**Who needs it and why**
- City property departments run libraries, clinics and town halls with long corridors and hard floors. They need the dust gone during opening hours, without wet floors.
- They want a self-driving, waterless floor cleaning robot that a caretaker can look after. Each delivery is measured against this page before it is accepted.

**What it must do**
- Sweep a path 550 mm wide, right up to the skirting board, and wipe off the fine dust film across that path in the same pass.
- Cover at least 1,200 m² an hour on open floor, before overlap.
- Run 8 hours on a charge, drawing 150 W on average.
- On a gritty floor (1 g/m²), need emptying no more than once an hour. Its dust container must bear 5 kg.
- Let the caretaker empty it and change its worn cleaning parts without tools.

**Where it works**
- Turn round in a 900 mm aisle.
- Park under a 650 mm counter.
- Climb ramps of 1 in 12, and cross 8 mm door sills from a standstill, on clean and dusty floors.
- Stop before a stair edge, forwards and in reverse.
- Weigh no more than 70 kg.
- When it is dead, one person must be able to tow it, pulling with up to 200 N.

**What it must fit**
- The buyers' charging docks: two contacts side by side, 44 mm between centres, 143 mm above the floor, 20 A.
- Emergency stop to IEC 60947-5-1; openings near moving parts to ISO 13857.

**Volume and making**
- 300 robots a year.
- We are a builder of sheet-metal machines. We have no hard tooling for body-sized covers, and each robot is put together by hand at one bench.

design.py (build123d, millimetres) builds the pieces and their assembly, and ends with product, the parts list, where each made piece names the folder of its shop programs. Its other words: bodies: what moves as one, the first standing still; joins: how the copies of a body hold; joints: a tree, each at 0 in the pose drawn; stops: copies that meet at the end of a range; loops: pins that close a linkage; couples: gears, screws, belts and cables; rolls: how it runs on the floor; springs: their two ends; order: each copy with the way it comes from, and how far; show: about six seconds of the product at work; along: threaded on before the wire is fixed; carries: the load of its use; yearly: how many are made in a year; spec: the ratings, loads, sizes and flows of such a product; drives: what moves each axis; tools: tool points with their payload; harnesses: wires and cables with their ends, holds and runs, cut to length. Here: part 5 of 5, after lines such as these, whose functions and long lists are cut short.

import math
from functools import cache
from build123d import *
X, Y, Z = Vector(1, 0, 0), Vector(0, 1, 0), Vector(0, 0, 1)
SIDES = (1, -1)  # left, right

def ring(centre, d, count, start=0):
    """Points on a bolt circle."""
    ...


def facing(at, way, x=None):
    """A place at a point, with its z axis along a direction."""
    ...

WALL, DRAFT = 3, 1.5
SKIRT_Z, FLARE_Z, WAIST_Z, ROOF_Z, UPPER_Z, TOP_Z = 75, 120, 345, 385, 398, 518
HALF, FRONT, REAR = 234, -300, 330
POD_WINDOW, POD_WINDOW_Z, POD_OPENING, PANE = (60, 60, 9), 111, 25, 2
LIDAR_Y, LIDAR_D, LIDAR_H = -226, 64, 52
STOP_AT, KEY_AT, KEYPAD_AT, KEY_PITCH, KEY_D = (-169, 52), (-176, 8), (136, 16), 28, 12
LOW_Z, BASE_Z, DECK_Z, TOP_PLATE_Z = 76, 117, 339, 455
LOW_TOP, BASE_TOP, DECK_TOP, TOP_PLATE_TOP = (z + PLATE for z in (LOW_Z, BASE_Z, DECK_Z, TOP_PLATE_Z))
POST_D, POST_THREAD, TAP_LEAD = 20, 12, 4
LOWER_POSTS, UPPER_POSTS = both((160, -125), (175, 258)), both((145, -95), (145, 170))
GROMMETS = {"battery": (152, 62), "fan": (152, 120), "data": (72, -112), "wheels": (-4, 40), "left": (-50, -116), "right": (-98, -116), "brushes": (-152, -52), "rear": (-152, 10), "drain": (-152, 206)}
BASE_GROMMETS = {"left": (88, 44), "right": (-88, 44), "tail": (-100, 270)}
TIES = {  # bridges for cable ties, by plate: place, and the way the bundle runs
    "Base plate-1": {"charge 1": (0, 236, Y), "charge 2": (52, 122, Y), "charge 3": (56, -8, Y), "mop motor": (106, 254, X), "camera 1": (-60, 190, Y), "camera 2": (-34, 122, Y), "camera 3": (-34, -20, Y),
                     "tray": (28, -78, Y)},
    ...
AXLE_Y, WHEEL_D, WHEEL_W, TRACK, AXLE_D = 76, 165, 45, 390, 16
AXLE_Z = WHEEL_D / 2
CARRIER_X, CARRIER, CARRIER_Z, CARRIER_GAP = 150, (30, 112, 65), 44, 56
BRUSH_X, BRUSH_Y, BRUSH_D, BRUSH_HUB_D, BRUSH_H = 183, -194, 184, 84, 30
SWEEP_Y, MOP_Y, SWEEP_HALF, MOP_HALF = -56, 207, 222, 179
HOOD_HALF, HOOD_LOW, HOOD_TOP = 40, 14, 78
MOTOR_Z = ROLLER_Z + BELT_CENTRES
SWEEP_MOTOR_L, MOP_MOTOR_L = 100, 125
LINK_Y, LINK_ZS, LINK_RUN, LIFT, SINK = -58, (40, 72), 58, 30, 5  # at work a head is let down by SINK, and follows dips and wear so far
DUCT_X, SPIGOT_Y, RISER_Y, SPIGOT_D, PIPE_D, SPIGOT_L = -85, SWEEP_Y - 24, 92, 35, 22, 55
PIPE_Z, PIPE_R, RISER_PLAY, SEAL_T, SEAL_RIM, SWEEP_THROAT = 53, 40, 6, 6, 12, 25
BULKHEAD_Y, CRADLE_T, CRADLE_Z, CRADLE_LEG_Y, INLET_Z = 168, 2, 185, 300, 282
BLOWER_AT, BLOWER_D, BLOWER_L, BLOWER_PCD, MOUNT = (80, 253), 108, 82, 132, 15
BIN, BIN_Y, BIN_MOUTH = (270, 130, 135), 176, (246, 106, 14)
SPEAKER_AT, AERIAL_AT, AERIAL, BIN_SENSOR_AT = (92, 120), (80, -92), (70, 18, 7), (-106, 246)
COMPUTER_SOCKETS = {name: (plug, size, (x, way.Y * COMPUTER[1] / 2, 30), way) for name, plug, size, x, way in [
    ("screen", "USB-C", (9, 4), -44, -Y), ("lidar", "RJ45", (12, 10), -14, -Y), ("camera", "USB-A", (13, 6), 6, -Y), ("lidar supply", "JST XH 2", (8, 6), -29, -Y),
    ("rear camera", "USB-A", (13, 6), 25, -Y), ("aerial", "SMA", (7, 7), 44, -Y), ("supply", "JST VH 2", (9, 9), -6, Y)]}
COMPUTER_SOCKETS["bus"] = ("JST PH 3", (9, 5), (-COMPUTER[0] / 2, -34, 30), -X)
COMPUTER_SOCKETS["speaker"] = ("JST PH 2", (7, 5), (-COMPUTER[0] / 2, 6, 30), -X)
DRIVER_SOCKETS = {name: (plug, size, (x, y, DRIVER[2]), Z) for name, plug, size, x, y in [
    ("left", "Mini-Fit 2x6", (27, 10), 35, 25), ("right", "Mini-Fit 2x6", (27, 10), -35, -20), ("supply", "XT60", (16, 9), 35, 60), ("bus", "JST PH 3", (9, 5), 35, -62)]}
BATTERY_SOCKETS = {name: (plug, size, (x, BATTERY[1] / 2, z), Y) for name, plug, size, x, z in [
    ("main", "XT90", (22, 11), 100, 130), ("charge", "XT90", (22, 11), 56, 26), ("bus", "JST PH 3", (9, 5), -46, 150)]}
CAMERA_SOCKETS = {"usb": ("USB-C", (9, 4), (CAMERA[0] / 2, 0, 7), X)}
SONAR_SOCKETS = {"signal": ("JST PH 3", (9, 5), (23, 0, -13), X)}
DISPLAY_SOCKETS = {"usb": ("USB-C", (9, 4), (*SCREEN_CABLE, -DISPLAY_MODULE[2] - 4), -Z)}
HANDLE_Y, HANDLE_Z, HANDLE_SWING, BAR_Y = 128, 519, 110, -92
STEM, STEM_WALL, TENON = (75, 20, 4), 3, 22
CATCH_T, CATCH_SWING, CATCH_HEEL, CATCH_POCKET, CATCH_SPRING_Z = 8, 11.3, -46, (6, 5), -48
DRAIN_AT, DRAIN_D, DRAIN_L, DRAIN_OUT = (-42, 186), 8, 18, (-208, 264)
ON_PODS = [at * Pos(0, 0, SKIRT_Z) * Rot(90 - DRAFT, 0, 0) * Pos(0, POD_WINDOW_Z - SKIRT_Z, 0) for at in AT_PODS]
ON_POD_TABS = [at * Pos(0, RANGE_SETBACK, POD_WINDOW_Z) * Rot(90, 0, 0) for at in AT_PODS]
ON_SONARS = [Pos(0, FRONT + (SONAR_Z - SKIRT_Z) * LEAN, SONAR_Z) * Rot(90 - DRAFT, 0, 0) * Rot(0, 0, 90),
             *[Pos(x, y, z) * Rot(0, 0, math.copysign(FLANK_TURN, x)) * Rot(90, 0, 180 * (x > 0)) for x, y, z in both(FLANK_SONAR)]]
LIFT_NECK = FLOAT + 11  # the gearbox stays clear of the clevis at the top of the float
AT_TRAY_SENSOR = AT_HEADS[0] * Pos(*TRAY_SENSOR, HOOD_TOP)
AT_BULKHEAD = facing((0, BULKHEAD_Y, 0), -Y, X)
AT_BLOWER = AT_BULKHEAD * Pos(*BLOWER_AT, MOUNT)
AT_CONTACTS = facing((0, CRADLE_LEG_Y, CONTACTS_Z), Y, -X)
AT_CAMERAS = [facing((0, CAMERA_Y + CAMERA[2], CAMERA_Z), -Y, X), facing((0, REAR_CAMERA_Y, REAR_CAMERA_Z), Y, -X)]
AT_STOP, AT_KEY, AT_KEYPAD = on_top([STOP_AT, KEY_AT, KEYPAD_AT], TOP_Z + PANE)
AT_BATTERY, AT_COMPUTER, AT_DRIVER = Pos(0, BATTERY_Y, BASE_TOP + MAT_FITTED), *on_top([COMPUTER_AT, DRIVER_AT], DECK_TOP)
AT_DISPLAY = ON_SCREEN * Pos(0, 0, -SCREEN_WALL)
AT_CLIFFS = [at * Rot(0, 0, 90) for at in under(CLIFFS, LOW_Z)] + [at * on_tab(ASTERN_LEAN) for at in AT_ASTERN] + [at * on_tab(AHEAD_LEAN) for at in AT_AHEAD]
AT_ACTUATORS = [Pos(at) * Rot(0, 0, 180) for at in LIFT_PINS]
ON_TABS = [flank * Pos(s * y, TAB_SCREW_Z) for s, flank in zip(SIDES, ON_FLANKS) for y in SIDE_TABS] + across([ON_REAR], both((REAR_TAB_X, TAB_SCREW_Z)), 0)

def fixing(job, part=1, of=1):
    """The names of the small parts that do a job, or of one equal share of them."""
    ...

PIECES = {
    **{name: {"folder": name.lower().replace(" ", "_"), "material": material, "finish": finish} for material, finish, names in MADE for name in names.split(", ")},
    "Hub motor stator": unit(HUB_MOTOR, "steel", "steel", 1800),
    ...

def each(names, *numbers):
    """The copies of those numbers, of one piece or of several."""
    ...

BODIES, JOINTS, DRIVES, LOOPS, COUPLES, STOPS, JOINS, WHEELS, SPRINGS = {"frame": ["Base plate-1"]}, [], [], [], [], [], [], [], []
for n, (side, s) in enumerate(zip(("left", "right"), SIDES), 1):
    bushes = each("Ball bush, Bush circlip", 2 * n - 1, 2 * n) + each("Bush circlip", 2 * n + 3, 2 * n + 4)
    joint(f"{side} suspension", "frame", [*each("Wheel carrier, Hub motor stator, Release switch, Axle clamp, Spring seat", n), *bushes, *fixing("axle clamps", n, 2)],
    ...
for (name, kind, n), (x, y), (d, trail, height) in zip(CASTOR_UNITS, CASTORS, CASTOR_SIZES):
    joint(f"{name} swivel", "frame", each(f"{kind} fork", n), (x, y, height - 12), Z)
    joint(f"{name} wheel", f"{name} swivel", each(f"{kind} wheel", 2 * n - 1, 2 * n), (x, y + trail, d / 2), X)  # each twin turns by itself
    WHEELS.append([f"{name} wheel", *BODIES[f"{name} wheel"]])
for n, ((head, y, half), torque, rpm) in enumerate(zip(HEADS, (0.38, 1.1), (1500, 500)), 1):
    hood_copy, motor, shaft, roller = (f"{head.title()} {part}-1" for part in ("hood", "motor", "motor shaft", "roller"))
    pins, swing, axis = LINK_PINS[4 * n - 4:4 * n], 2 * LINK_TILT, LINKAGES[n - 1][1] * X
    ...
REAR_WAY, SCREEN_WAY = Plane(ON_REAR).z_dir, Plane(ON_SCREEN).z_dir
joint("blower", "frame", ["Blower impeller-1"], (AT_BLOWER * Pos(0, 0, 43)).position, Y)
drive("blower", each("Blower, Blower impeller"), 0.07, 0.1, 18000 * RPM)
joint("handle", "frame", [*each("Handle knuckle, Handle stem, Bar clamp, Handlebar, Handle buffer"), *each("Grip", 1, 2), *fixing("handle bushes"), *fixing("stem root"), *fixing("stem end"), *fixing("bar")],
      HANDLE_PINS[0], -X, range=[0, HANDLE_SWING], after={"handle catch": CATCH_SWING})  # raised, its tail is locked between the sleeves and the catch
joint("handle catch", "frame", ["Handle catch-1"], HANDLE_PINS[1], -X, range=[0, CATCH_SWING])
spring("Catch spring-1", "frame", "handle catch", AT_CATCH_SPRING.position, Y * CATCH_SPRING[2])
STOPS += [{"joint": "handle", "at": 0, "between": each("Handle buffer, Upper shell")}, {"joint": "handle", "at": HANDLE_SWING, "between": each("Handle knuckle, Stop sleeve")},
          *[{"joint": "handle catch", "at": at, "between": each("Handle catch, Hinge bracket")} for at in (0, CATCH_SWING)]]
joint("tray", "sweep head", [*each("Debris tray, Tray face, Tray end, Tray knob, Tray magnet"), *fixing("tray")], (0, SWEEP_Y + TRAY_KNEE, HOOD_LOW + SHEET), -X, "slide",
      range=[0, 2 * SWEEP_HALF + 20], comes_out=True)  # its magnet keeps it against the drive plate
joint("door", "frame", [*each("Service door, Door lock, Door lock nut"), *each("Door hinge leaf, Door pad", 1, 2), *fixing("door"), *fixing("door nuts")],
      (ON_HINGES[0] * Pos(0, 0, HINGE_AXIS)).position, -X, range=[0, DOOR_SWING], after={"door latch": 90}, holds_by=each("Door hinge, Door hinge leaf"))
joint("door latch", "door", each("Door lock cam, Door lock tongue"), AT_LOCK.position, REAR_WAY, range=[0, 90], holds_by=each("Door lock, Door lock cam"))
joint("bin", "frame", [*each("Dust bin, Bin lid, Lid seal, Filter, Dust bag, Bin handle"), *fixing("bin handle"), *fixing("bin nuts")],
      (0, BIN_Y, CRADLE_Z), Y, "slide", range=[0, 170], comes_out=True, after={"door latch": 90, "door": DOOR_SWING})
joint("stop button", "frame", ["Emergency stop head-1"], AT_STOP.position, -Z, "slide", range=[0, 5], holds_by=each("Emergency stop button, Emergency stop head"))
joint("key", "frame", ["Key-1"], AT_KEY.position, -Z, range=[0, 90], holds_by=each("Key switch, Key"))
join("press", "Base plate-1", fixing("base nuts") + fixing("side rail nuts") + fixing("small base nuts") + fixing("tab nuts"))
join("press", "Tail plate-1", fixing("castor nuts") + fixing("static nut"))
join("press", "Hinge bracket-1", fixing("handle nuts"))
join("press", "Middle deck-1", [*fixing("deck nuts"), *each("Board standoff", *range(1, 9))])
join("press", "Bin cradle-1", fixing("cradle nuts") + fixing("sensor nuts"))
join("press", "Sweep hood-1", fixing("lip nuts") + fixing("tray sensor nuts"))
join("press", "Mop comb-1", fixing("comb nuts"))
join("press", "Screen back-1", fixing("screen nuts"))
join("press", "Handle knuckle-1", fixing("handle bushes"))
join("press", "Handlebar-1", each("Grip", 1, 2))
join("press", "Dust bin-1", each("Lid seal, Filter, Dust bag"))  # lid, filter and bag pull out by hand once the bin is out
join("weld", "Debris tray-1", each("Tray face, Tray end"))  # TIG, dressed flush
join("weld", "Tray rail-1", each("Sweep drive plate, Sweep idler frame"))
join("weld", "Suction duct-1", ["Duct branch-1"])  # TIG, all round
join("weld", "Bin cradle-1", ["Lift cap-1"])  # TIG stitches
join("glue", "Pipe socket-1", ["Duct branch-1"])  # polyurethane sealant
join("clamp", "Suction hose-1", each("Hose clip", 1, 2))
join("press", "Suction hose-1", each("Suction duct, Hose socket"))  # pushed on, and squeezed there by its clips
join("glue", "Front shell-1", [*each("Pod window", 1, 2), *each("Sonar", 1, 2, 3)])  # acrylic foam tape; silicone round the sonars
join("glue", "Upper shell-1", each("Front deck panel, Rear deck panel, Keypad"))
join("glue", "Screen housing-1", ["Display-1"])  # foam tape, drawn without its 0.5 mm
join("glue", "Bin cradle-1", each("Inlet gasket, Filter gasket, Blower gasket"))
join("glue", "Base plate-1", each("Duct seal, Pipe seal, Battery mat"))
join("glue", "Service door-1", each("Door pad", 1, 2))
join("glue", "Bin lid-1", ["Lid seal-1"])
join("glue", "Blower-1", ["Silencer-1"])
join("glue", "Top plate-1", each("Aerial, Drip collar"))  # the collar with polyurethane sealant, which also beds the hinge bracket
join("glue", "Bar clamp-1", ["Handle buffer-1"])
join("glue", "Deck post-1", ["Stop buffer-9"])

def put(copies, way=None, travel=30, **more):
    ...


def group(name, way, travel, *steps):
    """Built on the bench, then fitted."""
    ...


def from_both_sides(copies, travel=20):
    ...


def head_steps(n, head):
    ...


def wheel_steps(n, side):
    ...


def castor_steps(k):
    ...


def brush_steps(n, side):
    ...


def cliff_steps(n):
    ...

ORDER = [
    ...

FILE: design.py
    put(each("Grommet", *range(len(GROMMETS) + 1, len(GROMMETS) + len(BASE_GROMMETS) + 1)), Z), put(each("Stop buffer", 5, 6, 7, 8), -Z), put(each("Lower post", 1, 2, 3, 4), Z), put(fixing("lower posts"), -Z),
    put("Speaker-1", Z), put(fixing("speaker"), -Z), put("Depth camera-2", Y), put(fixing("cameras", 2, 2), -Y),
    put("Depth camera-1", -Y), put(fixing("cameras", 1, 2), Y), put("Castor block-1", -Z), put(fixing("castor block"), Z),
    *head_steps(1, "sweep"), *head_steps(2, "mop"),
    *wheel_steps(1, "left"), *wheel_steps(2, "right"), put(fixing("wheel brackets"), Z),
    put(each("Spring seat", 1, 2), Z, 40), put(each("Wheel spring", 1, 2), Z, 40), put(each("Spring seat", 3, 4), Z), put(each("Spring bridge", 1, 2), Z, 60), put(fixing("bridges"), Z, 60),
    put("Side rail-1", Z, 80), put(fixing("side rail"), Z),
    *group("nose", -Z, 110,
           put("Nose plate-1"),
           *[step for n, tab in enumerate(ON_POD_TABS, 1) for step in (put(f"Range sensor-{n}", Plane(tab).z_dir), put(fixing("range sensors", n, 2), Plane(tab).z_dir))],
           *cliff_steps(1), *cliff_steps(2),
           *[put(each("Brush motor, Brush motor shaft", n), Z, 50) for n in (1, 2)], put(fixing("brush motors"), -Z),
           put(each("Spacer", 1, 2, 3, 4), Z), put(fixing("nose below"), -Z)),
    *castor_steps(1),
    *group("tail", -Z, 60,
           put("Tail plate-1"), put(fixing("castor nuts"), Z), put(fixing("static nut"), -Y),
           put("Static strap-1", Y), put(fixing("static strap"), Y), *cliff_steps(3), *cliff_steps(4),
           put(each("Spacer", 5, 6, 7, 8), Z), put(fixing("tail below"), -Z), *castor_steps(2), *castor_steps(3)),
    put(fixing("spacers"), Z),
    put(each("Duct seal, Pipe seal"), Z),
    *group("ducts", Z, 30,
           put("Suction duct-1"), put("Duct branch-1", -Z), put("Pipe socket-1", -Z), put("Suction hose-1", -Y), put("Hose socket-1", -Z), put(each("Hose clip", 1, 2), in_place="opened")),
    put(fixing("duct"), Z),
    {"group": "cradle", "steps": [
        put("Bin cradle-1"), put("Lift cap-1", Y), put(fixing("cradle nuts"), -Z), put([*fixing("sensor nuts"), *each("Inlet gasket, Filter gasket")], Y), put("Blower gasket-1", -Y),
        put(each("Rubber mount", 1, 2, 3), -Y), put(fixing("mounts"), Y), put(each("Blower, Blower impeller"), -Y), put(fixing("blower"), -Y), put("Silencer-1", -Y, 50),
        put("Bin sensor-1", -Y), put(fixing("bin sensor"), -Y), put("Charging contacts-1", Y), put(fixing("contacts"), -Y)]},
    put("@cradle", path=[[0, 18, 0], [0, 0, 230]]), put(fixing("cradle foot"), Z),
    put("Battery mat-1", Z), put("Battery-1", Z, 220), put("Battery strap-1", Z, 200), put(fixing("strap"), Z),
    *group("deck", Z, 60,
           put("Middle deck-1"), put([*fixing("deck nuts"), *each("Board standoff", *range(1, 9))], -Z), put(each("Grommet", *range(1, len(GROMMETS) + 1)), Z),
           put("Lidar-1", Z), put(fixing("lidar"), -Z),
           put([*each("Computer, Wheel driver"), *each("Pillar", 1, 2, 3, 4)], Z), put(fixing("deck units") + fixing("pillars"), -Z),
           put([*each("Upper post", 1, 2, 3, 4), "Deck post-1"], Z), put(fixing("upper posts"), -Z), put("Stop buffer-9", Z)),
    put(fixing("deck") + fixing("cradle top") + fixing("clevises"), Z),
    put(each("Control board, Power board"), Z, 60), put(fixing("boards"), Z, 60),
    *group("front shell", -Y, 260,
           put("Front shell-1"), *[put(f"Pod window-{n}", Plane(at).z_dir) for n, at in enumerate(ON_PODS, 1)], *[put(f"Sonar-{n}", -Plane(at).z_dir) for n, at in enumerate(ON_SONARS, 1)]),
    *group("bin", Y, 170,
           put("Dust bin-1"), put("Bin handle-1", Y), put(fixing("bin handle"), Y), put(fixing("bin nuts"), -Y, 12), put("Filter-1", -Y, 110),
           put("Dust bag-1", path=[[0, 12.5, 0], [0, 0, 140]]), put("Lid seal-1", Z), put("Bin lid-1", Z)),
    *group("rear shell", Y, 400,
           put("Rear shell-1"), *[put(each("Door hinge, Door hinge leaf", n), REAR_WAY) for n in (1, 2)], put(fixing("hinges"), REAR_WAY), put(fixing("hinge nuts"), -REAR_WAY),
           *group("door", -REAR_WAY, 40,
                  put("Service door-1"), put(each("Door pad", 1, 2), -REAR_WAY), put(each("Door lock, Door lock cam"), REAR_WAY), put("Door lock nut-1", -REAR_WAY), put("Door lock tongue-1", -REAR_WAY)),
           put(fixing("door"), REAR_WAY), put(fixing("door nuts"), -REAR_WAY)),
    *[put(copy, Plane(at).z_dir) for job in ("shell sleeves", "shells") for copy, at in zip(fixing(job), ON_TABS)],
    put("Waist liner-1", Z, 150), put(fixing("liner sleeves"), Z), put(fixing("liner"), Z),
    *group("roof", Z, 110,
           put("Slot roof-1"), *[step for n in (1, 2) for step in group(f"look-ahead {n}", Z, 30, put(f"Sensor bracket-{n}"), *cliff_steps(n + 4))], put(fixing("sensor brackets"), -Z)),
    put(fixing("roof sleeves"), Z), put(fixing("roof"), Z),
    *group("top plate", Z, 50,
           put("Hinge bracket-1"), put(fixing("handle nuts"), Z, 60), put(fixing("spring guide"), -Y), put("Catch spring-1", Y, 10), put("Handle catch-1", Y, 90), put(each("Stop sleeve", 1, 2), -Y),
           *group("knuckle", Z, 40, put("Handle knuckle-1"), *from_both_sides(fixing("handle bushes"))),
           put(each("Handle pin", 1, 2), X, 100), put(fixing("handle clips"), -Z),
           put("Top plate-1", -Z), put(each("Pillar", 5, 6, 7, 8), Z), put(fixing("hinge bracket") + fixing("top pillars"), -Z), put("Drip collar-1", Z, 100)),
    put([*fixing("top plate"), "Aerial-1"], Z),
    *group("upper shell", Z, 160,
           put("Upper shell-1"), put(each("Front deck panel, Rear deck panel"), Z), put("Keypad-1", -Z),
           put(each("Emergency stop button, Emergency stop head"), Z), put("Emergency stop nut-1", -Z), put("Emergency stop contacts-1", -Z),
           put(each("Key switch, Key"), Z, 40), put("Key switch nut-1", -Z, 40),
           *group("screen", SCREEN_WAY, 90,
                  put("Screen housing-1"), put("Display-1", -SCREEN_WAY),
                  *group("screen back", -SCREEN_WAY, 20, put("Screen back-1"), put(fixing("screen nuts"), SCREEN_WAY)), put(fixing("screen back"), -SCREEN_WAY)),
           put(fixing("screen"), -SCREEN_WAY, 20)),
    put(fixing("upper sleeves"), Z), put(fixing("upper shell"), Z),
    {"group": "handle", "steps": [
        put("Bar clamp-1"), put("Handlebar-1", X, 260), put(fixing("bar"), -Y), *from_both_sides(each("Grip", 1, 2), 180),
        put("Handle stem-1", Y, 40), put(fixing("stem end"), -Z), put("Handle buffer-1", -Z)]},
    put("@handle", path=[[0, -TENON - 0.5, 0], [0, 0, 60]]), put(fixing("stem root"), Z),
    *brush_steps(1, "left"), *brush_steps(2, "right"), put(fixing("couplings"), X, 15),
    *group("tray", -X, 2 * SWEEP_HALF + 20,
           put("Debris tray-1"), put("Tray face-1", -X), put("Tray end-1", X), *from_both_sides(fixing("tray")), put("Tray knob-1", -X), put("Tray magnet-1", X)),
]


# ======== Wiring

POWER_LINK, CAN_PINS = "+KEY GND GND +24V", "CANH CANL GND"
MOTOR_LINK = "ENABLE STOP GND SWEEP_FG SWEEP_PWM FAN_FG FAN_PWM MOP_FG MOP_PWM GND MOT_SENSE PRECHARGE"
PANEL_PINS, KEYPAD_PINS = "GND STOP STOP_12V COIL KEY_OUT KEY_IN", "KEY1 KEY2 KEY3 KEY4 KEY5 GND"
RELEASE_CHAIN = ["RELEASE_IN", "RELEASE_LINK", "STOP_12V"]  # through the left and the right hub to the stop button


def sensor_pins(*signals):
    return " ".join(f"+5V {signal} GND" for signal in signals)


def xyz(point):
    return [round(v, 2) for v in Vector(point)]


def control(ref):
    return {"board": "Control board-1", "ref": ref}


def power(ref, **more):
    return {"board": "Power board-1", "ref": ref, **more}


def lead(copy, at, out, by="lead", **more):
    return {"on": copy, "by": by, "at": xyz(at), "out": xyz(out), **more}


def plugged(copy, place, entry, **more):
    plug, _, at, way = entry
    mouth = Plane(place * facing(at, way, X if way.Y else Y))
    return lead(copy, mouth.origin, mouth.z_dir, plug, row=xyz(mouth.x_dir), **more)


def computer(name):
    return plugged("Computer-1", AT_COMPUTER, COMPUTER_SOCKETS[name])


def driver(name, **more):
    return plugged("Wheel driver-1", AT_DRIVER, DRIVER_SOCKETS[name], **more)


def battery(name):
    return plugged("Battery-1", AT_BATTERY, BATTERY_SOCKETS[name])


def tie(name, r, plate="Middle deck-1"):
    """A bundle of that radius, tied on one of the lower plates or under the deck."""
    x, y, way = TIES[plate][name]
    z = {"Base plate-1": BASE_TOP + r, "Middle deck-1": DECK_Z - r}.get(plate, LOW_TOP + r)
    return {"tie": plate, "at": [x, y, z], "along": xyz(way)}


def post_tie(n, bearing, z, r):
    return {"tie": f"Lower post-{n}", "at": xyz((*ring(LOWER_POSTS[n - 1], POST_D + 2 * r, 1, bearing)[0], z)), "along": xyz(Z)}


def up(grommet, dx=0, dy=0):
    """The way up through a grommet of the middle deck."""
    x, y = GROMMETS[grommet]
    return [[x + dx, y + dy, z] for z in (DECK_Z - 5, DECK_TOP + 5)]


COLOURS = {"GND": "black", "CANH": "yellow", "CANL": "green", "+KEY": "orange"}


def wires(nets, a, b, size, amps, first=1):
    """Pin for pin, from the first pin named of one end to pin 1 of the other."""
    spare = iter("white blue brown violet grey orange yellow green pink white-blue".split())
    colour = {net: COLOURS.get(net) or ("red" if net[0] == "+" or net == "BAT_IN" else next(spare)) for net in nets.split()}
    return [[net, f"{a}.{first + k}", f"{b}.{k + 1}", f"{size} {colour[net]}", amps] for k, net in enumerate(nets.split()) if net != "-"]


def sensor_wires(**signals):
    return [wire for k, (end, net) in enumerate(signals.items()) for wire in wires(sensor_pins(net), "board", end, "AWG26", 0.05, 3 * k + 1)]


def motor_wires(name, size, amps):
    return wires(f"+{name} GND", "a", "b", f"{size} silicone", amps) + wires(f"- - {name}_PWM {name}_FG", "a", "b", "AWG24 silicone", 0.01)


HARNESSES = []


def harness(name, ends, runs, holds=None, after=fixing("boards")[0], **conductors):
    HARNESSES.append({"name": name, "after": after, "ends": ends, "holds": holds or {}, "runs": runs, **conductors})


def link(name, a, b, way, cover=None, **more):
    """A harness with two ends."""
    run = ["a", *way, "b"]
    harness(name, {"a": a, "b": b}, [{"via": run, "cover": cover} if cover else run], **more)


def ready_made(kind, d, amps):
    return [{"kind": kind, "d": d, "from": "a", "to": "b", "amps": amps}]


# Rails: battery 25.6 V; its 35 A fuse guards the 8 mm2 lead. Behind the key switch (3 A): control board (5 V 1 A, 3.3 V 0.6 A), and 12 V 3 A for computer, lidar and relay coils.
#   Behind the main relay (fuse 30 A): blower 10 A, sweep motor 5 A, mop motor 5 A, the control board's bridges 5 A and, through a second relay, the wheel driver 15 A.
# Stop button: one contact in series with the two brake release switches and both relays' coils, the other read by the controller (Panel). The controller watches the motor rail for a welded contact, and precharges it.
#   The same chain cuts the precharge, whatever the controller does.
# Hub motors with Hall sensors, encoders and brakes, which shut when either relay drops, and open by hand at the hubs: wheel driver, 2 x 15 A (Left wheel, Right wheel).
#   While either release is open, its switch keeps both relays off, and the robot can only be pushed.
# Roller motors and blower: drivers of their own, with a speed input and a pulse output (Sweep motor, Mop motor, Blower).
# Side brushes and lifts: four bridges of 2 A on the control board, which also reads range, cliff, tray and bin sensors, sonars and keys on 5 V tolerant pins.
#   The brushes' bridges report their current: over 1 A for half a second is a jam, and stops that brush. A full tray ends the run.
# The battery's protection keeps the charging contacts dead until the robot has docked; a 25 A fuse guards their lead (Charge, Battery bus).
# Lidar, both cameras, screen, speaker and aerial: computer. CAN joins computer, control board, wheel driver and battery.
link("Battery", battery("main"), power("J1"), [150, [122, -60, 290], "tie", 210, [146, 35, 320], *up("battery", -4), [138, 72, 410]], "braid",
     holds={"tie": tie("battery", 6.5)}, wires=wires("GND BAT_IN", "a", "b", "8 mm2 silicone", 30.3))
link("Charge", lead("Charging contacts-1", AT_CONTACTS.position, -Y), battery("charge"), [70, "1", 145, [2, 185, 128], [40, 160, 128], "2", 137, "3", 115], "braid",
     holds={n: tie(f"charge {n}", 5.5, "Base plate-1") for n in "123"}, after="Battery strap-1", wires=wires("GND +CHARGE", "a", "b", "AWG10 silicone", 20))
HUB_CORES = [*[(phase, f"{colour} 0.75 mm2", 5) for phase, colour in zip("UVW", ("yellow", "green", "blue"))],
             *[(net, f"{colour} 0.14 mm2", 0.05) for net, colour in zip("+5V GND HALL_U HALL_V HALL_W ENC_A ENC_B".split(), "red black brown grey white orange violet".split())],
             ("BRAKE_A", "pink 0.14 mm2", 0.4), ("BRAKE_B", "red-blue 0.14 mm2", 0.4)]
for n, side, s, ref, way in ((1, "left", 1, "J10", [165, [-20, 84, 436]]), (2, "right", -1, "J11", [175, [-62, 58, 436]])):
    (x, y), (low_x, low_y) = GROMMETS["wheels"], BASE_GROMMETS[side]
    cores = [*HUB_CORES, *zip(RELEASE_CHAIN[n - 1:], ("white-green 0.14 mm2", "brown-green 0.14 mm2"), (0.2, 0.2))]
    pins = [*[f"driver.{k + 1}" for k in range(len(HUB_CORES))], "chain.1", "chain.2"]
    harness(f"{side.title()} wheel",
            {"hub": lead(f"Hub motor stator-{n}", (s * (CARRIER_X - CARRIER[0] / 2 - 2), AXLE_Y, AXLE_Z), -s * X), "jacket": {"by": "strip", "at": [x + s * 5, y, DECK_TOP + 36], "along": xyz(Z)},
             "driver": driver(side, keyed=f"marked {side}"), "chain": power(ref, keyed="either way round, in series")},
            [["hub", 370, [s * 106, 68, 88], [low_x, low_y, BASE_TOP], [s * 80, 26, 175], [s * 40, 32, 240], [x + s * 10, y, 295], *up("wheels", s * 5), "jacket"],
             {"via": ["jacket", *way, "driver"], "cover": "braid"}, {"via": ["jacket", 120, [x + 12, 70, 410], "chain"], "cover": "twisted"}],
            cables=[{"kind": "3x0.75+11x0.14 screened robot cable", "d": 7, "from": "hub", "to": "jacket",
                     "cores": [[net, str(k), str(k), core, amps] for k, (net, core, amps) in enumerate(cores, 1)]}],
            wires=[[net, f"jacket.{k}", pin, "{1} {0}".format(*core.split(" ", 1)), amps] for k, ((net, core, amps), pin) in enumerate(zip(cores, pins), 1)])
link("Sweep motor", lead("Sweep motor-1", (SWEEP_HALF - SWEEP_MOTOR_L + 12, SWEEP_Y, MOTOR_Z + 21), Z), power("J3", keyed="white housing"),
     [290, [140, -62, 180], [172, -85, 250], [168, -45, 320], "tie", 185, [162, 40, 328], *up("battery", 7), [145, 90, 392]], "braid",
     holds={"tie": tie("sweep motor", 3)}, wires=motor_wires("SWEEP", "AWG20", 3))
link("Mop motor", lead("Mop motor-1", (MOP_HALF - MOP_MOTOR_L + 12, MOP_Y, MOTOR_Z + 21), Z), power("J5", keyed="black housing"),
     [110, [66, 222, 148], [74, 250, 140], "base", 145, [126, 254, 138], [149, 254, 190], "post", 140, [166, 228, 318], "deck", 165, [158, 146, 326], *up("fan", 4, 5), [138, 134, 388]], "braid",
     holds={"base": tie("mop motor", 3, "Base plate-1"), "post": post_tie(3, 200, 248, 3), "deck": tie("mop motor", 3)}, wires=motor_wires("MOP", "AWG20", 3))
link("Blower", lead("Blower-1", (AT_BLOWER * Pos(33, 0, BLOWER_L - 8)).position, X), power("J4"), [210, [142, 88, 280], *up("fan", -3, -4), [134, 118, 394]], "braid",
     wires=motor_wires("FAN", "AWG16", 8))
link("Right brush", lead("Brush motor-2", (10 - BRUSH_X, BRUSH_Y, LOW_TOP + 90), Z), control("J2"), [140, "post", 180, [-166, -85, 318], *up("brushes", -2, -7), [-138, -68, 378]], "twisted",
     holds={"post": post_tie(2, 180, 280, 2)}, wires=wires("BRUSH_R_B BRUSH_R_A", "a", "b", "AWG22", 1))
link("Left brush", lead("Brush motor-1", (BRUSH_X - 10, BRUSH_Y, LOW_TOP + 90), Z), control("J3"),
     [140, "post", 130, [162, -98, 320], [135, -72, 332], "1", 110, "2", 115, "3", 155, [-138, -43, 326], *up("brushes", -5, 4), [-140, -56, 382]], "twisted",
     holds={"post": post_tie(1, 0, 280, 2), **{n: tie(f"brush {n}", 2) for n in "123"}}, wires=wires("BRUSH_L_B BRUSH_L_A", "a", "b", "AWG22", 1))
LIFT_LEADS = [lead(f"Lift actuator-{n}", (at * Pos(0, 40, -LIFT_NECK)).position, Z) for n, at in enumerate(AT_ACTUATORS, 1)]
link("Sweep lift", LIFT_LEADS[0], control("J4"), [135, [-26, -56, 322], "tie", 145, [-128, -58, 326], *up("brushes", 6), [-136, -47, 376]], "sleeve",
     holds={"tie": tie("sweep lift", 3)}, wires=wires("SWEEP_LIFT_B SWEEP_LIFT_A +3V3 SWEEP_POT GND", "a", "b", "AWG24 flex", 0.8))
link("Mop lift", LIFT_LEADS[1], control("J5"), [205, [-28, 106, 324], [-115, 96, 332], "tie", 150, [-140, 34, 326], *up("rear", 5), [-136, -6, 380]], "sleeve",
     holds={"tie": tie("mop lift", 3)}, wires=wires("MOP_LIFT_B MOP_LIFT_A - +3V3 MOP_POT GND", "a", "b", "AWG24 flex", 0.8))

link("Tray sensor", control("J17"), lead("Tray sensor-1", (AT_TRAY_SENSOR * Pos(0, 0, 12)).position, Z),
     [165, [-58, -96, 386], *up("left", -3, 6)[::-1], [-34, -112, 324], "deck", 270, [30, -108, 320], [34, -75, 230], [30, -52, 145], "base", 150, [24, -106, 140], [0, -114, 168], [-20, -116, 145]], "sleeve",
     holds={"deck": tie("tray", 2), "base": tie("tray", 2, "Base plate-1")}, wires=wires(sensor_pins("TRAY"), "a", "b", "AWG26 flex", 0.05))

CLIFF_LEADS = [lead(f"Cliff sensor-{n}", at.position, Z) for n, at in enumerate(AT_CLIFFS[:2], 1)]  # up through the nose plate
CLIFF_LEADS += [lead(f"Cliff sensor-{n}", (at * Pos(0, 8, 6)).position, Plane(at).y_dir) for n, at in enumerate(AT_CLIFFS[2:], 3)]
for n, side, s, ref, way in ((1, "Left", 1, "J11", [105, [138, -142, 322], "1", 115, "2", 150, [-38, -140, 326], *up("left", -3, -3), [-50, -102, 378]]),
                             (2, "Right", -1, "J9", [175, [-128, -122, 310], *up("right", -4), [-100, -102, 378]])):
    harness(f"{side} front sensors", {"board": control(ref), "range": lead(f"Range sensor-{n}", (ON_POD_TABS[n - 1] * Pos(0, 8, 6)).position, Z), "cliff": CLIFF_LEADS[n - 1]},
            [["cliff", 85, [s * 78, -230, 100], [s * 94, -220, 92], "nose", 115, [s * 150, -224, 92], [s * 158, -224, 120], "fork"], ["range", 75, "fork"],
             {"via": ["fork", 145, "post", *way, "board"], "cover": "braid"}],
            {"fork": {"at": [s * 158, -222, 170], "along": xyz(Z)}, "nose": {**tie(f"{side.lower()} cliff", 1.5, "Nose plate-1"), "after": "Cliff sensor-1"},
             "post": post_tie(n, 270 - s * 50, 266, 2.5), **{k: tie(f"left front {k}", 2.5) for k in "12" if s > 0}},
            wires=sensor_wires(range=f"RANGE_{side[0]}", cliff=f"CLIFF_F{side[0]}"))
# The sonars' branches hang in loops, so that they are plugged with the front shell 150 mm off
harness("Sonars", {"board": control("J10"), **{end: plugged(f"Sonar-{n + 1}", ON_SONARS[n], SONAR_SOCKETS["signal"], keyed=f"marked {end}") for n, end in enumerate(("front", "left", "right"))}},
        [["left", 285, [186, -212, 210], [190, -170, 200], [196, -170, 270], [168, -196, 322], "1", 95, [97, -221, 332], "2", 130, [0, -244, 330], "3", 120, [-118, -222, 332], "4"],
         ["front", 280, [16, -276, 328], [30, -274, 250], [55, -272, 240], [62, -268, 310], [0, -250, 324], "3"],
         ["right", 295, [-186, -212, 210], [-190, -170, 200], [-180, -185, 270], [-144, -208, 322], "4"], {"via": ["4", 175, [-118, -146, 328], [-98, -130, 322], *up("right", 5), [-84, -102, 380], "board"], "cover": "braid"}],
        {n: tie(f"sonar {n}", 2.5) for n in "1234"}, wires=sensor_wires(right="SONAR_R", front="SONAR_F", left="SONAR_L"))
harness("Rear sensors", {"board": control("J12"), "left": CLIFF_LEADS[2], "right": CLIFF_LEADS[3], "bin": lead("Bin sensor-1", (AT_BULKHEAD * Pos(*BIN_SENSOR_AT, 12)).position, -Y)},
        [["left", 105, [50, 298, 108], [34, 278, 92], "tail", 240, [-60, 262, 88], [-96, 272, 100], [-104, 274, BASE_TOP], [-130, 262, 142], "post"],
         ["right", 190, [-80, 302, 106], [-100, 280, 104], [-106, 276, BASE_TOP], [-130, 264, 142], "post"], ["bin", 165, [-130, 134, 270], [-155, 110, 322], "fork"],
         {"via": ["post", 170, [-180, 238, 315], "deck", 145, "fork", 210, [-159, 36, 328], *up("rear", -5), [-120, -4, 396], "board"], "cover": "braid"}],
        {"tail": {**tie("cliff", 1.5, "Tail plate-1"), "after": "Cliff sensor-4"}, "post": post_tie(4, 270, 190, 2.5), "deck": tie("rear 1", 2.5), "fork": tie("rear 2", 3)},
        wires=sensor_wires(left="CLIFF_RL", right="CLIFF_RR", bin="BIN"))
harness("Look-ahead sensors", {"board": control("J16"), "left": CLIFF_LEADS[4], "right": CLIFF_LEADS[5]},
        [["left", 175, [66, -236, 424], [30, -195, 412], "roof"], ["right", 150, [-68, -236, 424], [-42, -195, 410], "roof"], {"via": ["roof", 100, [-24, -100, 398], "board"], "cover": "braid"}],
        {"roof": {"by": "tape", "on": "Slot roof-1", "at": [-20, -145, ROOF_Z + WALL + 2], "along": xyz(Y)}}, after=fixing("roof")[0], wires=sensor_wires(right="AHEAD_R", left="AHEAD_L"))

link("Wheel supply", power("J6"), driver("supply"), [125, [2, 152, 418]], wires=wires("GND +WHEELS", "a", "b", "AWG14 silicone", 12))
link("Control supply", power("J7"), control("J1"), [240, [10, 120, 392], [-70, 75, 382], [-98, 25, 388]], "braid", wires=wires(POWER_LINK, "a", "b", "AWG20", 3))
link("Motor signals", power("J9"), control("J14"), [280, [75, 125, 396], [24, 50, 402], [10, 10, 398], [-30, 0, 392]], "braid", wires=wires(MOTOR_LINK, "a", "b", "AWG26", 0.01))
link("Computer supply", power("J8"), computer("supply"), [125, [35, 112, 386], [66, 85, 380]], "twisted", wires=wires("+12V GND", "a", "b", "AWG20", 2))
link("Computer bus", control("J6"), computer("bus"), [50, [-10, -44, 374]], "twisted", wires=wires(CAN_PINS, "a", "b", "AWG26", 0.05))
link("Wheel bus", control("J7"), driver("bus"), [75, [-32, 16, 394]], "twisted", wires=wires(CAN_PINS, "a", "b", "AWG26", 0.05))
link("Battery bus", battery("bus"), control("J8"), [145, [-45, -112, 295], *up("left", 5, 4), [-38, -99, 374]], "twisted", wires=wires(CAN_PINS, "a", "b", "AWG26", 0.05))
link("Speaker", lead("Speaker-1", (*SPEAKER_AT, BASE_TOP + 20), Z), computer("speaker"), [255, [92, 80, 175], [86, 56, 230], [80, 52, 310], "tie", 135, [16, 40, 324], *up("wheels", 0, -9), [-5, 16, 366]], "twisted",
     holds={"tie": tie("speaker", 1.5)}, wires=wires("SPK_A SPK_B", "a", "b", "AWG26", 0.5))
harness("Lidar", {"a": lead("Lidar-1", (10, LIDAR_Y, DECK_Z - 7), X), "b": computer("lidar"), "load": lead("Lidar-1", (0, LIDAR_Y + 10, DECK_Z - 7), Y), "supply": computer("lidar supply")},
        [["a", 75, "tie", 150, [62, -140, 318], *up("data", -3), [64, -98, 368], "b"],
         {"via": ["load", 80, [30, -204, 328], "tie", 165, [52, -136, 326], *up("data", -9, 3), [52, -88, 370], "supply"], "cover": "twisted"}],
        {"tie": tie("lidar", 3)}, cables=ready_made("Cat6", 4, 0.1), wires=wires("+12V GND", "load", "supply", "AWG24", 0.3))

link("Camera", plugged("Depth camera-1", AT_CAMERAS[0], CAMERA_SOCKETS["usb"], exit=xyz(Y)), computer("camera"),
     [130, [56, -224, 102], [80, -206, 88], "nose", 195, [150, -192, 96], [157, -174, 128], "post", 220, [140, -110, 290], [95, -108, 312], *up("data", 6), [80, -98, 368]],
     holds={"nose": {**tie("camera", 2.5, "Nose plate-1"), "after": "Cliff sensor-1"}, "post": post_tie(1, 200, 225, 2.5)}, cables=ready_made("USB cable", 4, 0.5))
link("Rear camera", plugged("Depth camera-2", AT_CAMERAS[1], CAMERA_SOCKETS["usb"], exit=xyz(-Y)), computer("rear camera"),
     [205, [-62, 266, 100], [-84, 262, 102], [-98, 264, BASE_TOP], [-92, 246, 146], "1", 80, "2", 150, "3", 360, [-10, -85, 170], [60, -104, 280], *up("data", 4, 8), [92, -104, 368]],
     holds={n: tie(f"camera {n}", 2.5, "Base plate-1") for n in "123"}, cables=ready_made("USB cable", 4, 0.5))

link("Aerial", lead("Aerial-1", (AERIAL_AT[0] + 20, AERIAL_AT[1] - AERIAL[1] / 2, TOP_PLATE_TOP + 3.5), -Y), computer("aerial"), [165, [108, -140, 430], [118, -110, 385]],
     after="Aerial-1", cables=ready_made("coax", 2.8, 0.1))
link("Drain", lead("Drip collar-1", (*DRAIN_AT, TOP_PLATE_TOP - DRAIN_L), -Z, "fitting"), {"by": "open", "at": [*DRAIN_OUT, LOW_TOP + 5], "out": xyz(Z)},
     [325, [-95, 200, 392], *up("drain"), [-160, 220, 280], "post", 150, [-200, 254, 150], [*DRAIN_OUT, BASE_TOP]],
     holds={"post": post_tie(4, 225, 220, 5)}, after="Aerial-1", cables=[{"kind": "PU hose 10x8", "d": DRAIN_D + 2, "from": "a", "to": "b"}])

# The leads of the upper shell are long enough to hold it 200 mm above its place; they part at their lower plugs
link("Screen", plugged("Display-1", AT_DISPLAY, DISPLAY_SOCKETS["usb"]), computer("screen"), [420, [-30, -205, 450], [-125, -190, 440], [-125, -145, 425], [-30, -150, 420], [28, -135, 405], [32, -105, 380]],
     after="Aerial-1", cables=ready_made("USB cable", 4, 0.8))
link("Keypad", lead("Keypad-1", (AT_KEYPAD * Pos(-KEY_PITCH, 0, -WALL - PANE - 10)).position, -Z, "JST PH 6", row=xyz(X)), control("J13"),
     [400, [140, 40, 470], [190, 20, 450], [170, -20, 435], [60, -10, 432], [-5, -18, 425]], "braid", after="Aerial-1", wires=wires(KEYPAD_PINS, "a", "b", "AWG26", 0.01))
harness("Panel", {"board": power("J2", after="@upper shell"), "key": lead("Key switch-1", (AT_KEY * Pos(0, 0, -32)).position, -Z, "spade 2.8", row=xyz(X), pitch=8),
                  **{end: lead("Emergency stop contacts-1", (AT_STOP * Pos(0, s * 19, -39)).position, s * Y, "ferrule", row=xyz(X), pitch=10) for end, s in zip(("feed", "return"), SIDES)}},
        [["feed", 190, [-150, 98, 480], [-116, 70, 478], [-110, 20, 488], "fork"], ["return", 120, [-145, 8, 485], [-112, 18, 500], "fork"], ["key", 155, [-155, 0, 455], [-112, 8, 485], "fork"],
         {"via": ["fork", 450, [-115, 130, 495], [-185, 135, 455], [-175, 85, 420], [-90, 55, 442], [10, 35, 440], "board"], "cover": "braid"}],
        {"fork": {"by": "tape", "on": "Upper shell-1", "at": [-105, 55, TOP_Z - WALL - 3], "along": xyz(Y)}}, after="Key switch nut-1",
        wires=[[net, f"board.{pin}", end, f"AWG22 {colour}", amps] for pin, (net, end, colour, amps) in enumerate(
            zip(PANEL_PINS.split(), ("feed.1", "return.1", "feed.2", "return.2", "key.1", "key.2"), "black white yellow brown orange red".split(), (0.01, 0.01, 0.2, 0.2, 1.3, 1.3)), 1)])


product = {
    "name": "Commercial floor cleaning robot",
    "yearly": 300,
    "pieces": PIECES,
    "bodies": BODIES,
    "joins": JOINS,
    "joints": JOINTS,
    "stops": STOPS,
    "loops": LOOPS,
    "couples": COUPLES,
    "drives": DRIVES,
    "springs": SPRINGS,
    "rolls": {"along": [0, -1, 0], "wheels": WHEELS},
    "tools": [{"on": "Dust bin-1", "at": [0, BIN_Y + BIN[1] / 2, CRADLE_Z + WALL], "payload_kg": 5}],
    "carries": [{"on": ["Dust bin-1"], "newtons": 50}, {"on": ["Debris tray-1"], "newtons": 20}],
    "harnesses": HARNESSES,
    "order": ORDER,
    "show": [
        {"move": {"handle catch": CATCH_SWING}, "seconds": 0.2},
        {"move": {"sweep lift": LIFT, "mop lift": LIFT, "handle": HANDLE_SWING}, "seconds": 1.5},
        {"move": {"handle catch": 0}, "seconds": 0.2},
        {"move": {"handle catch": CATCH_SWING}, "seconds": 0.2},
        {"move": {"sweep lift": 0, "mop lift": 0, "handle": 0}, "seconds": 1.5},
        {"move": {"handle catch": 0}, "seconds": 0.2},
        {"move": {"roll": 700, "left brush": 1800, "right brush": 1800, "sweep roller": 3600, "mop roller": -1800, "blower": 7200}, "seconds": 4, "steady": True}],
    # 150 W and 8 hours: the roller throws the dirt into the tray, and the blower at half speed draws off the dust (wheels 30 W, rollers 55, side brushes 12, blower 25, electronics 28).
    "spec": {"size": [550, REAR - FRONT, None], "grams": 58000, "volts": 25.6, "watts": 150, "run_hours": 8,
             "flows": [{"of": "air", "bar": 0.08, "in": [DUCT_X, y, z], "out": [DUCT_X, BIN_Y + 12, INLET_Z], "bore": bore_d}
                       for y, z, bore_d in ((SPIGOT_Y, HOOD_TOP + 5, 25), (MOP_Y - HOOD_HALF - 5, PIPE_Z, 14))],
             "loads": [{"joint": "handle", "newtons": 200}]},
}
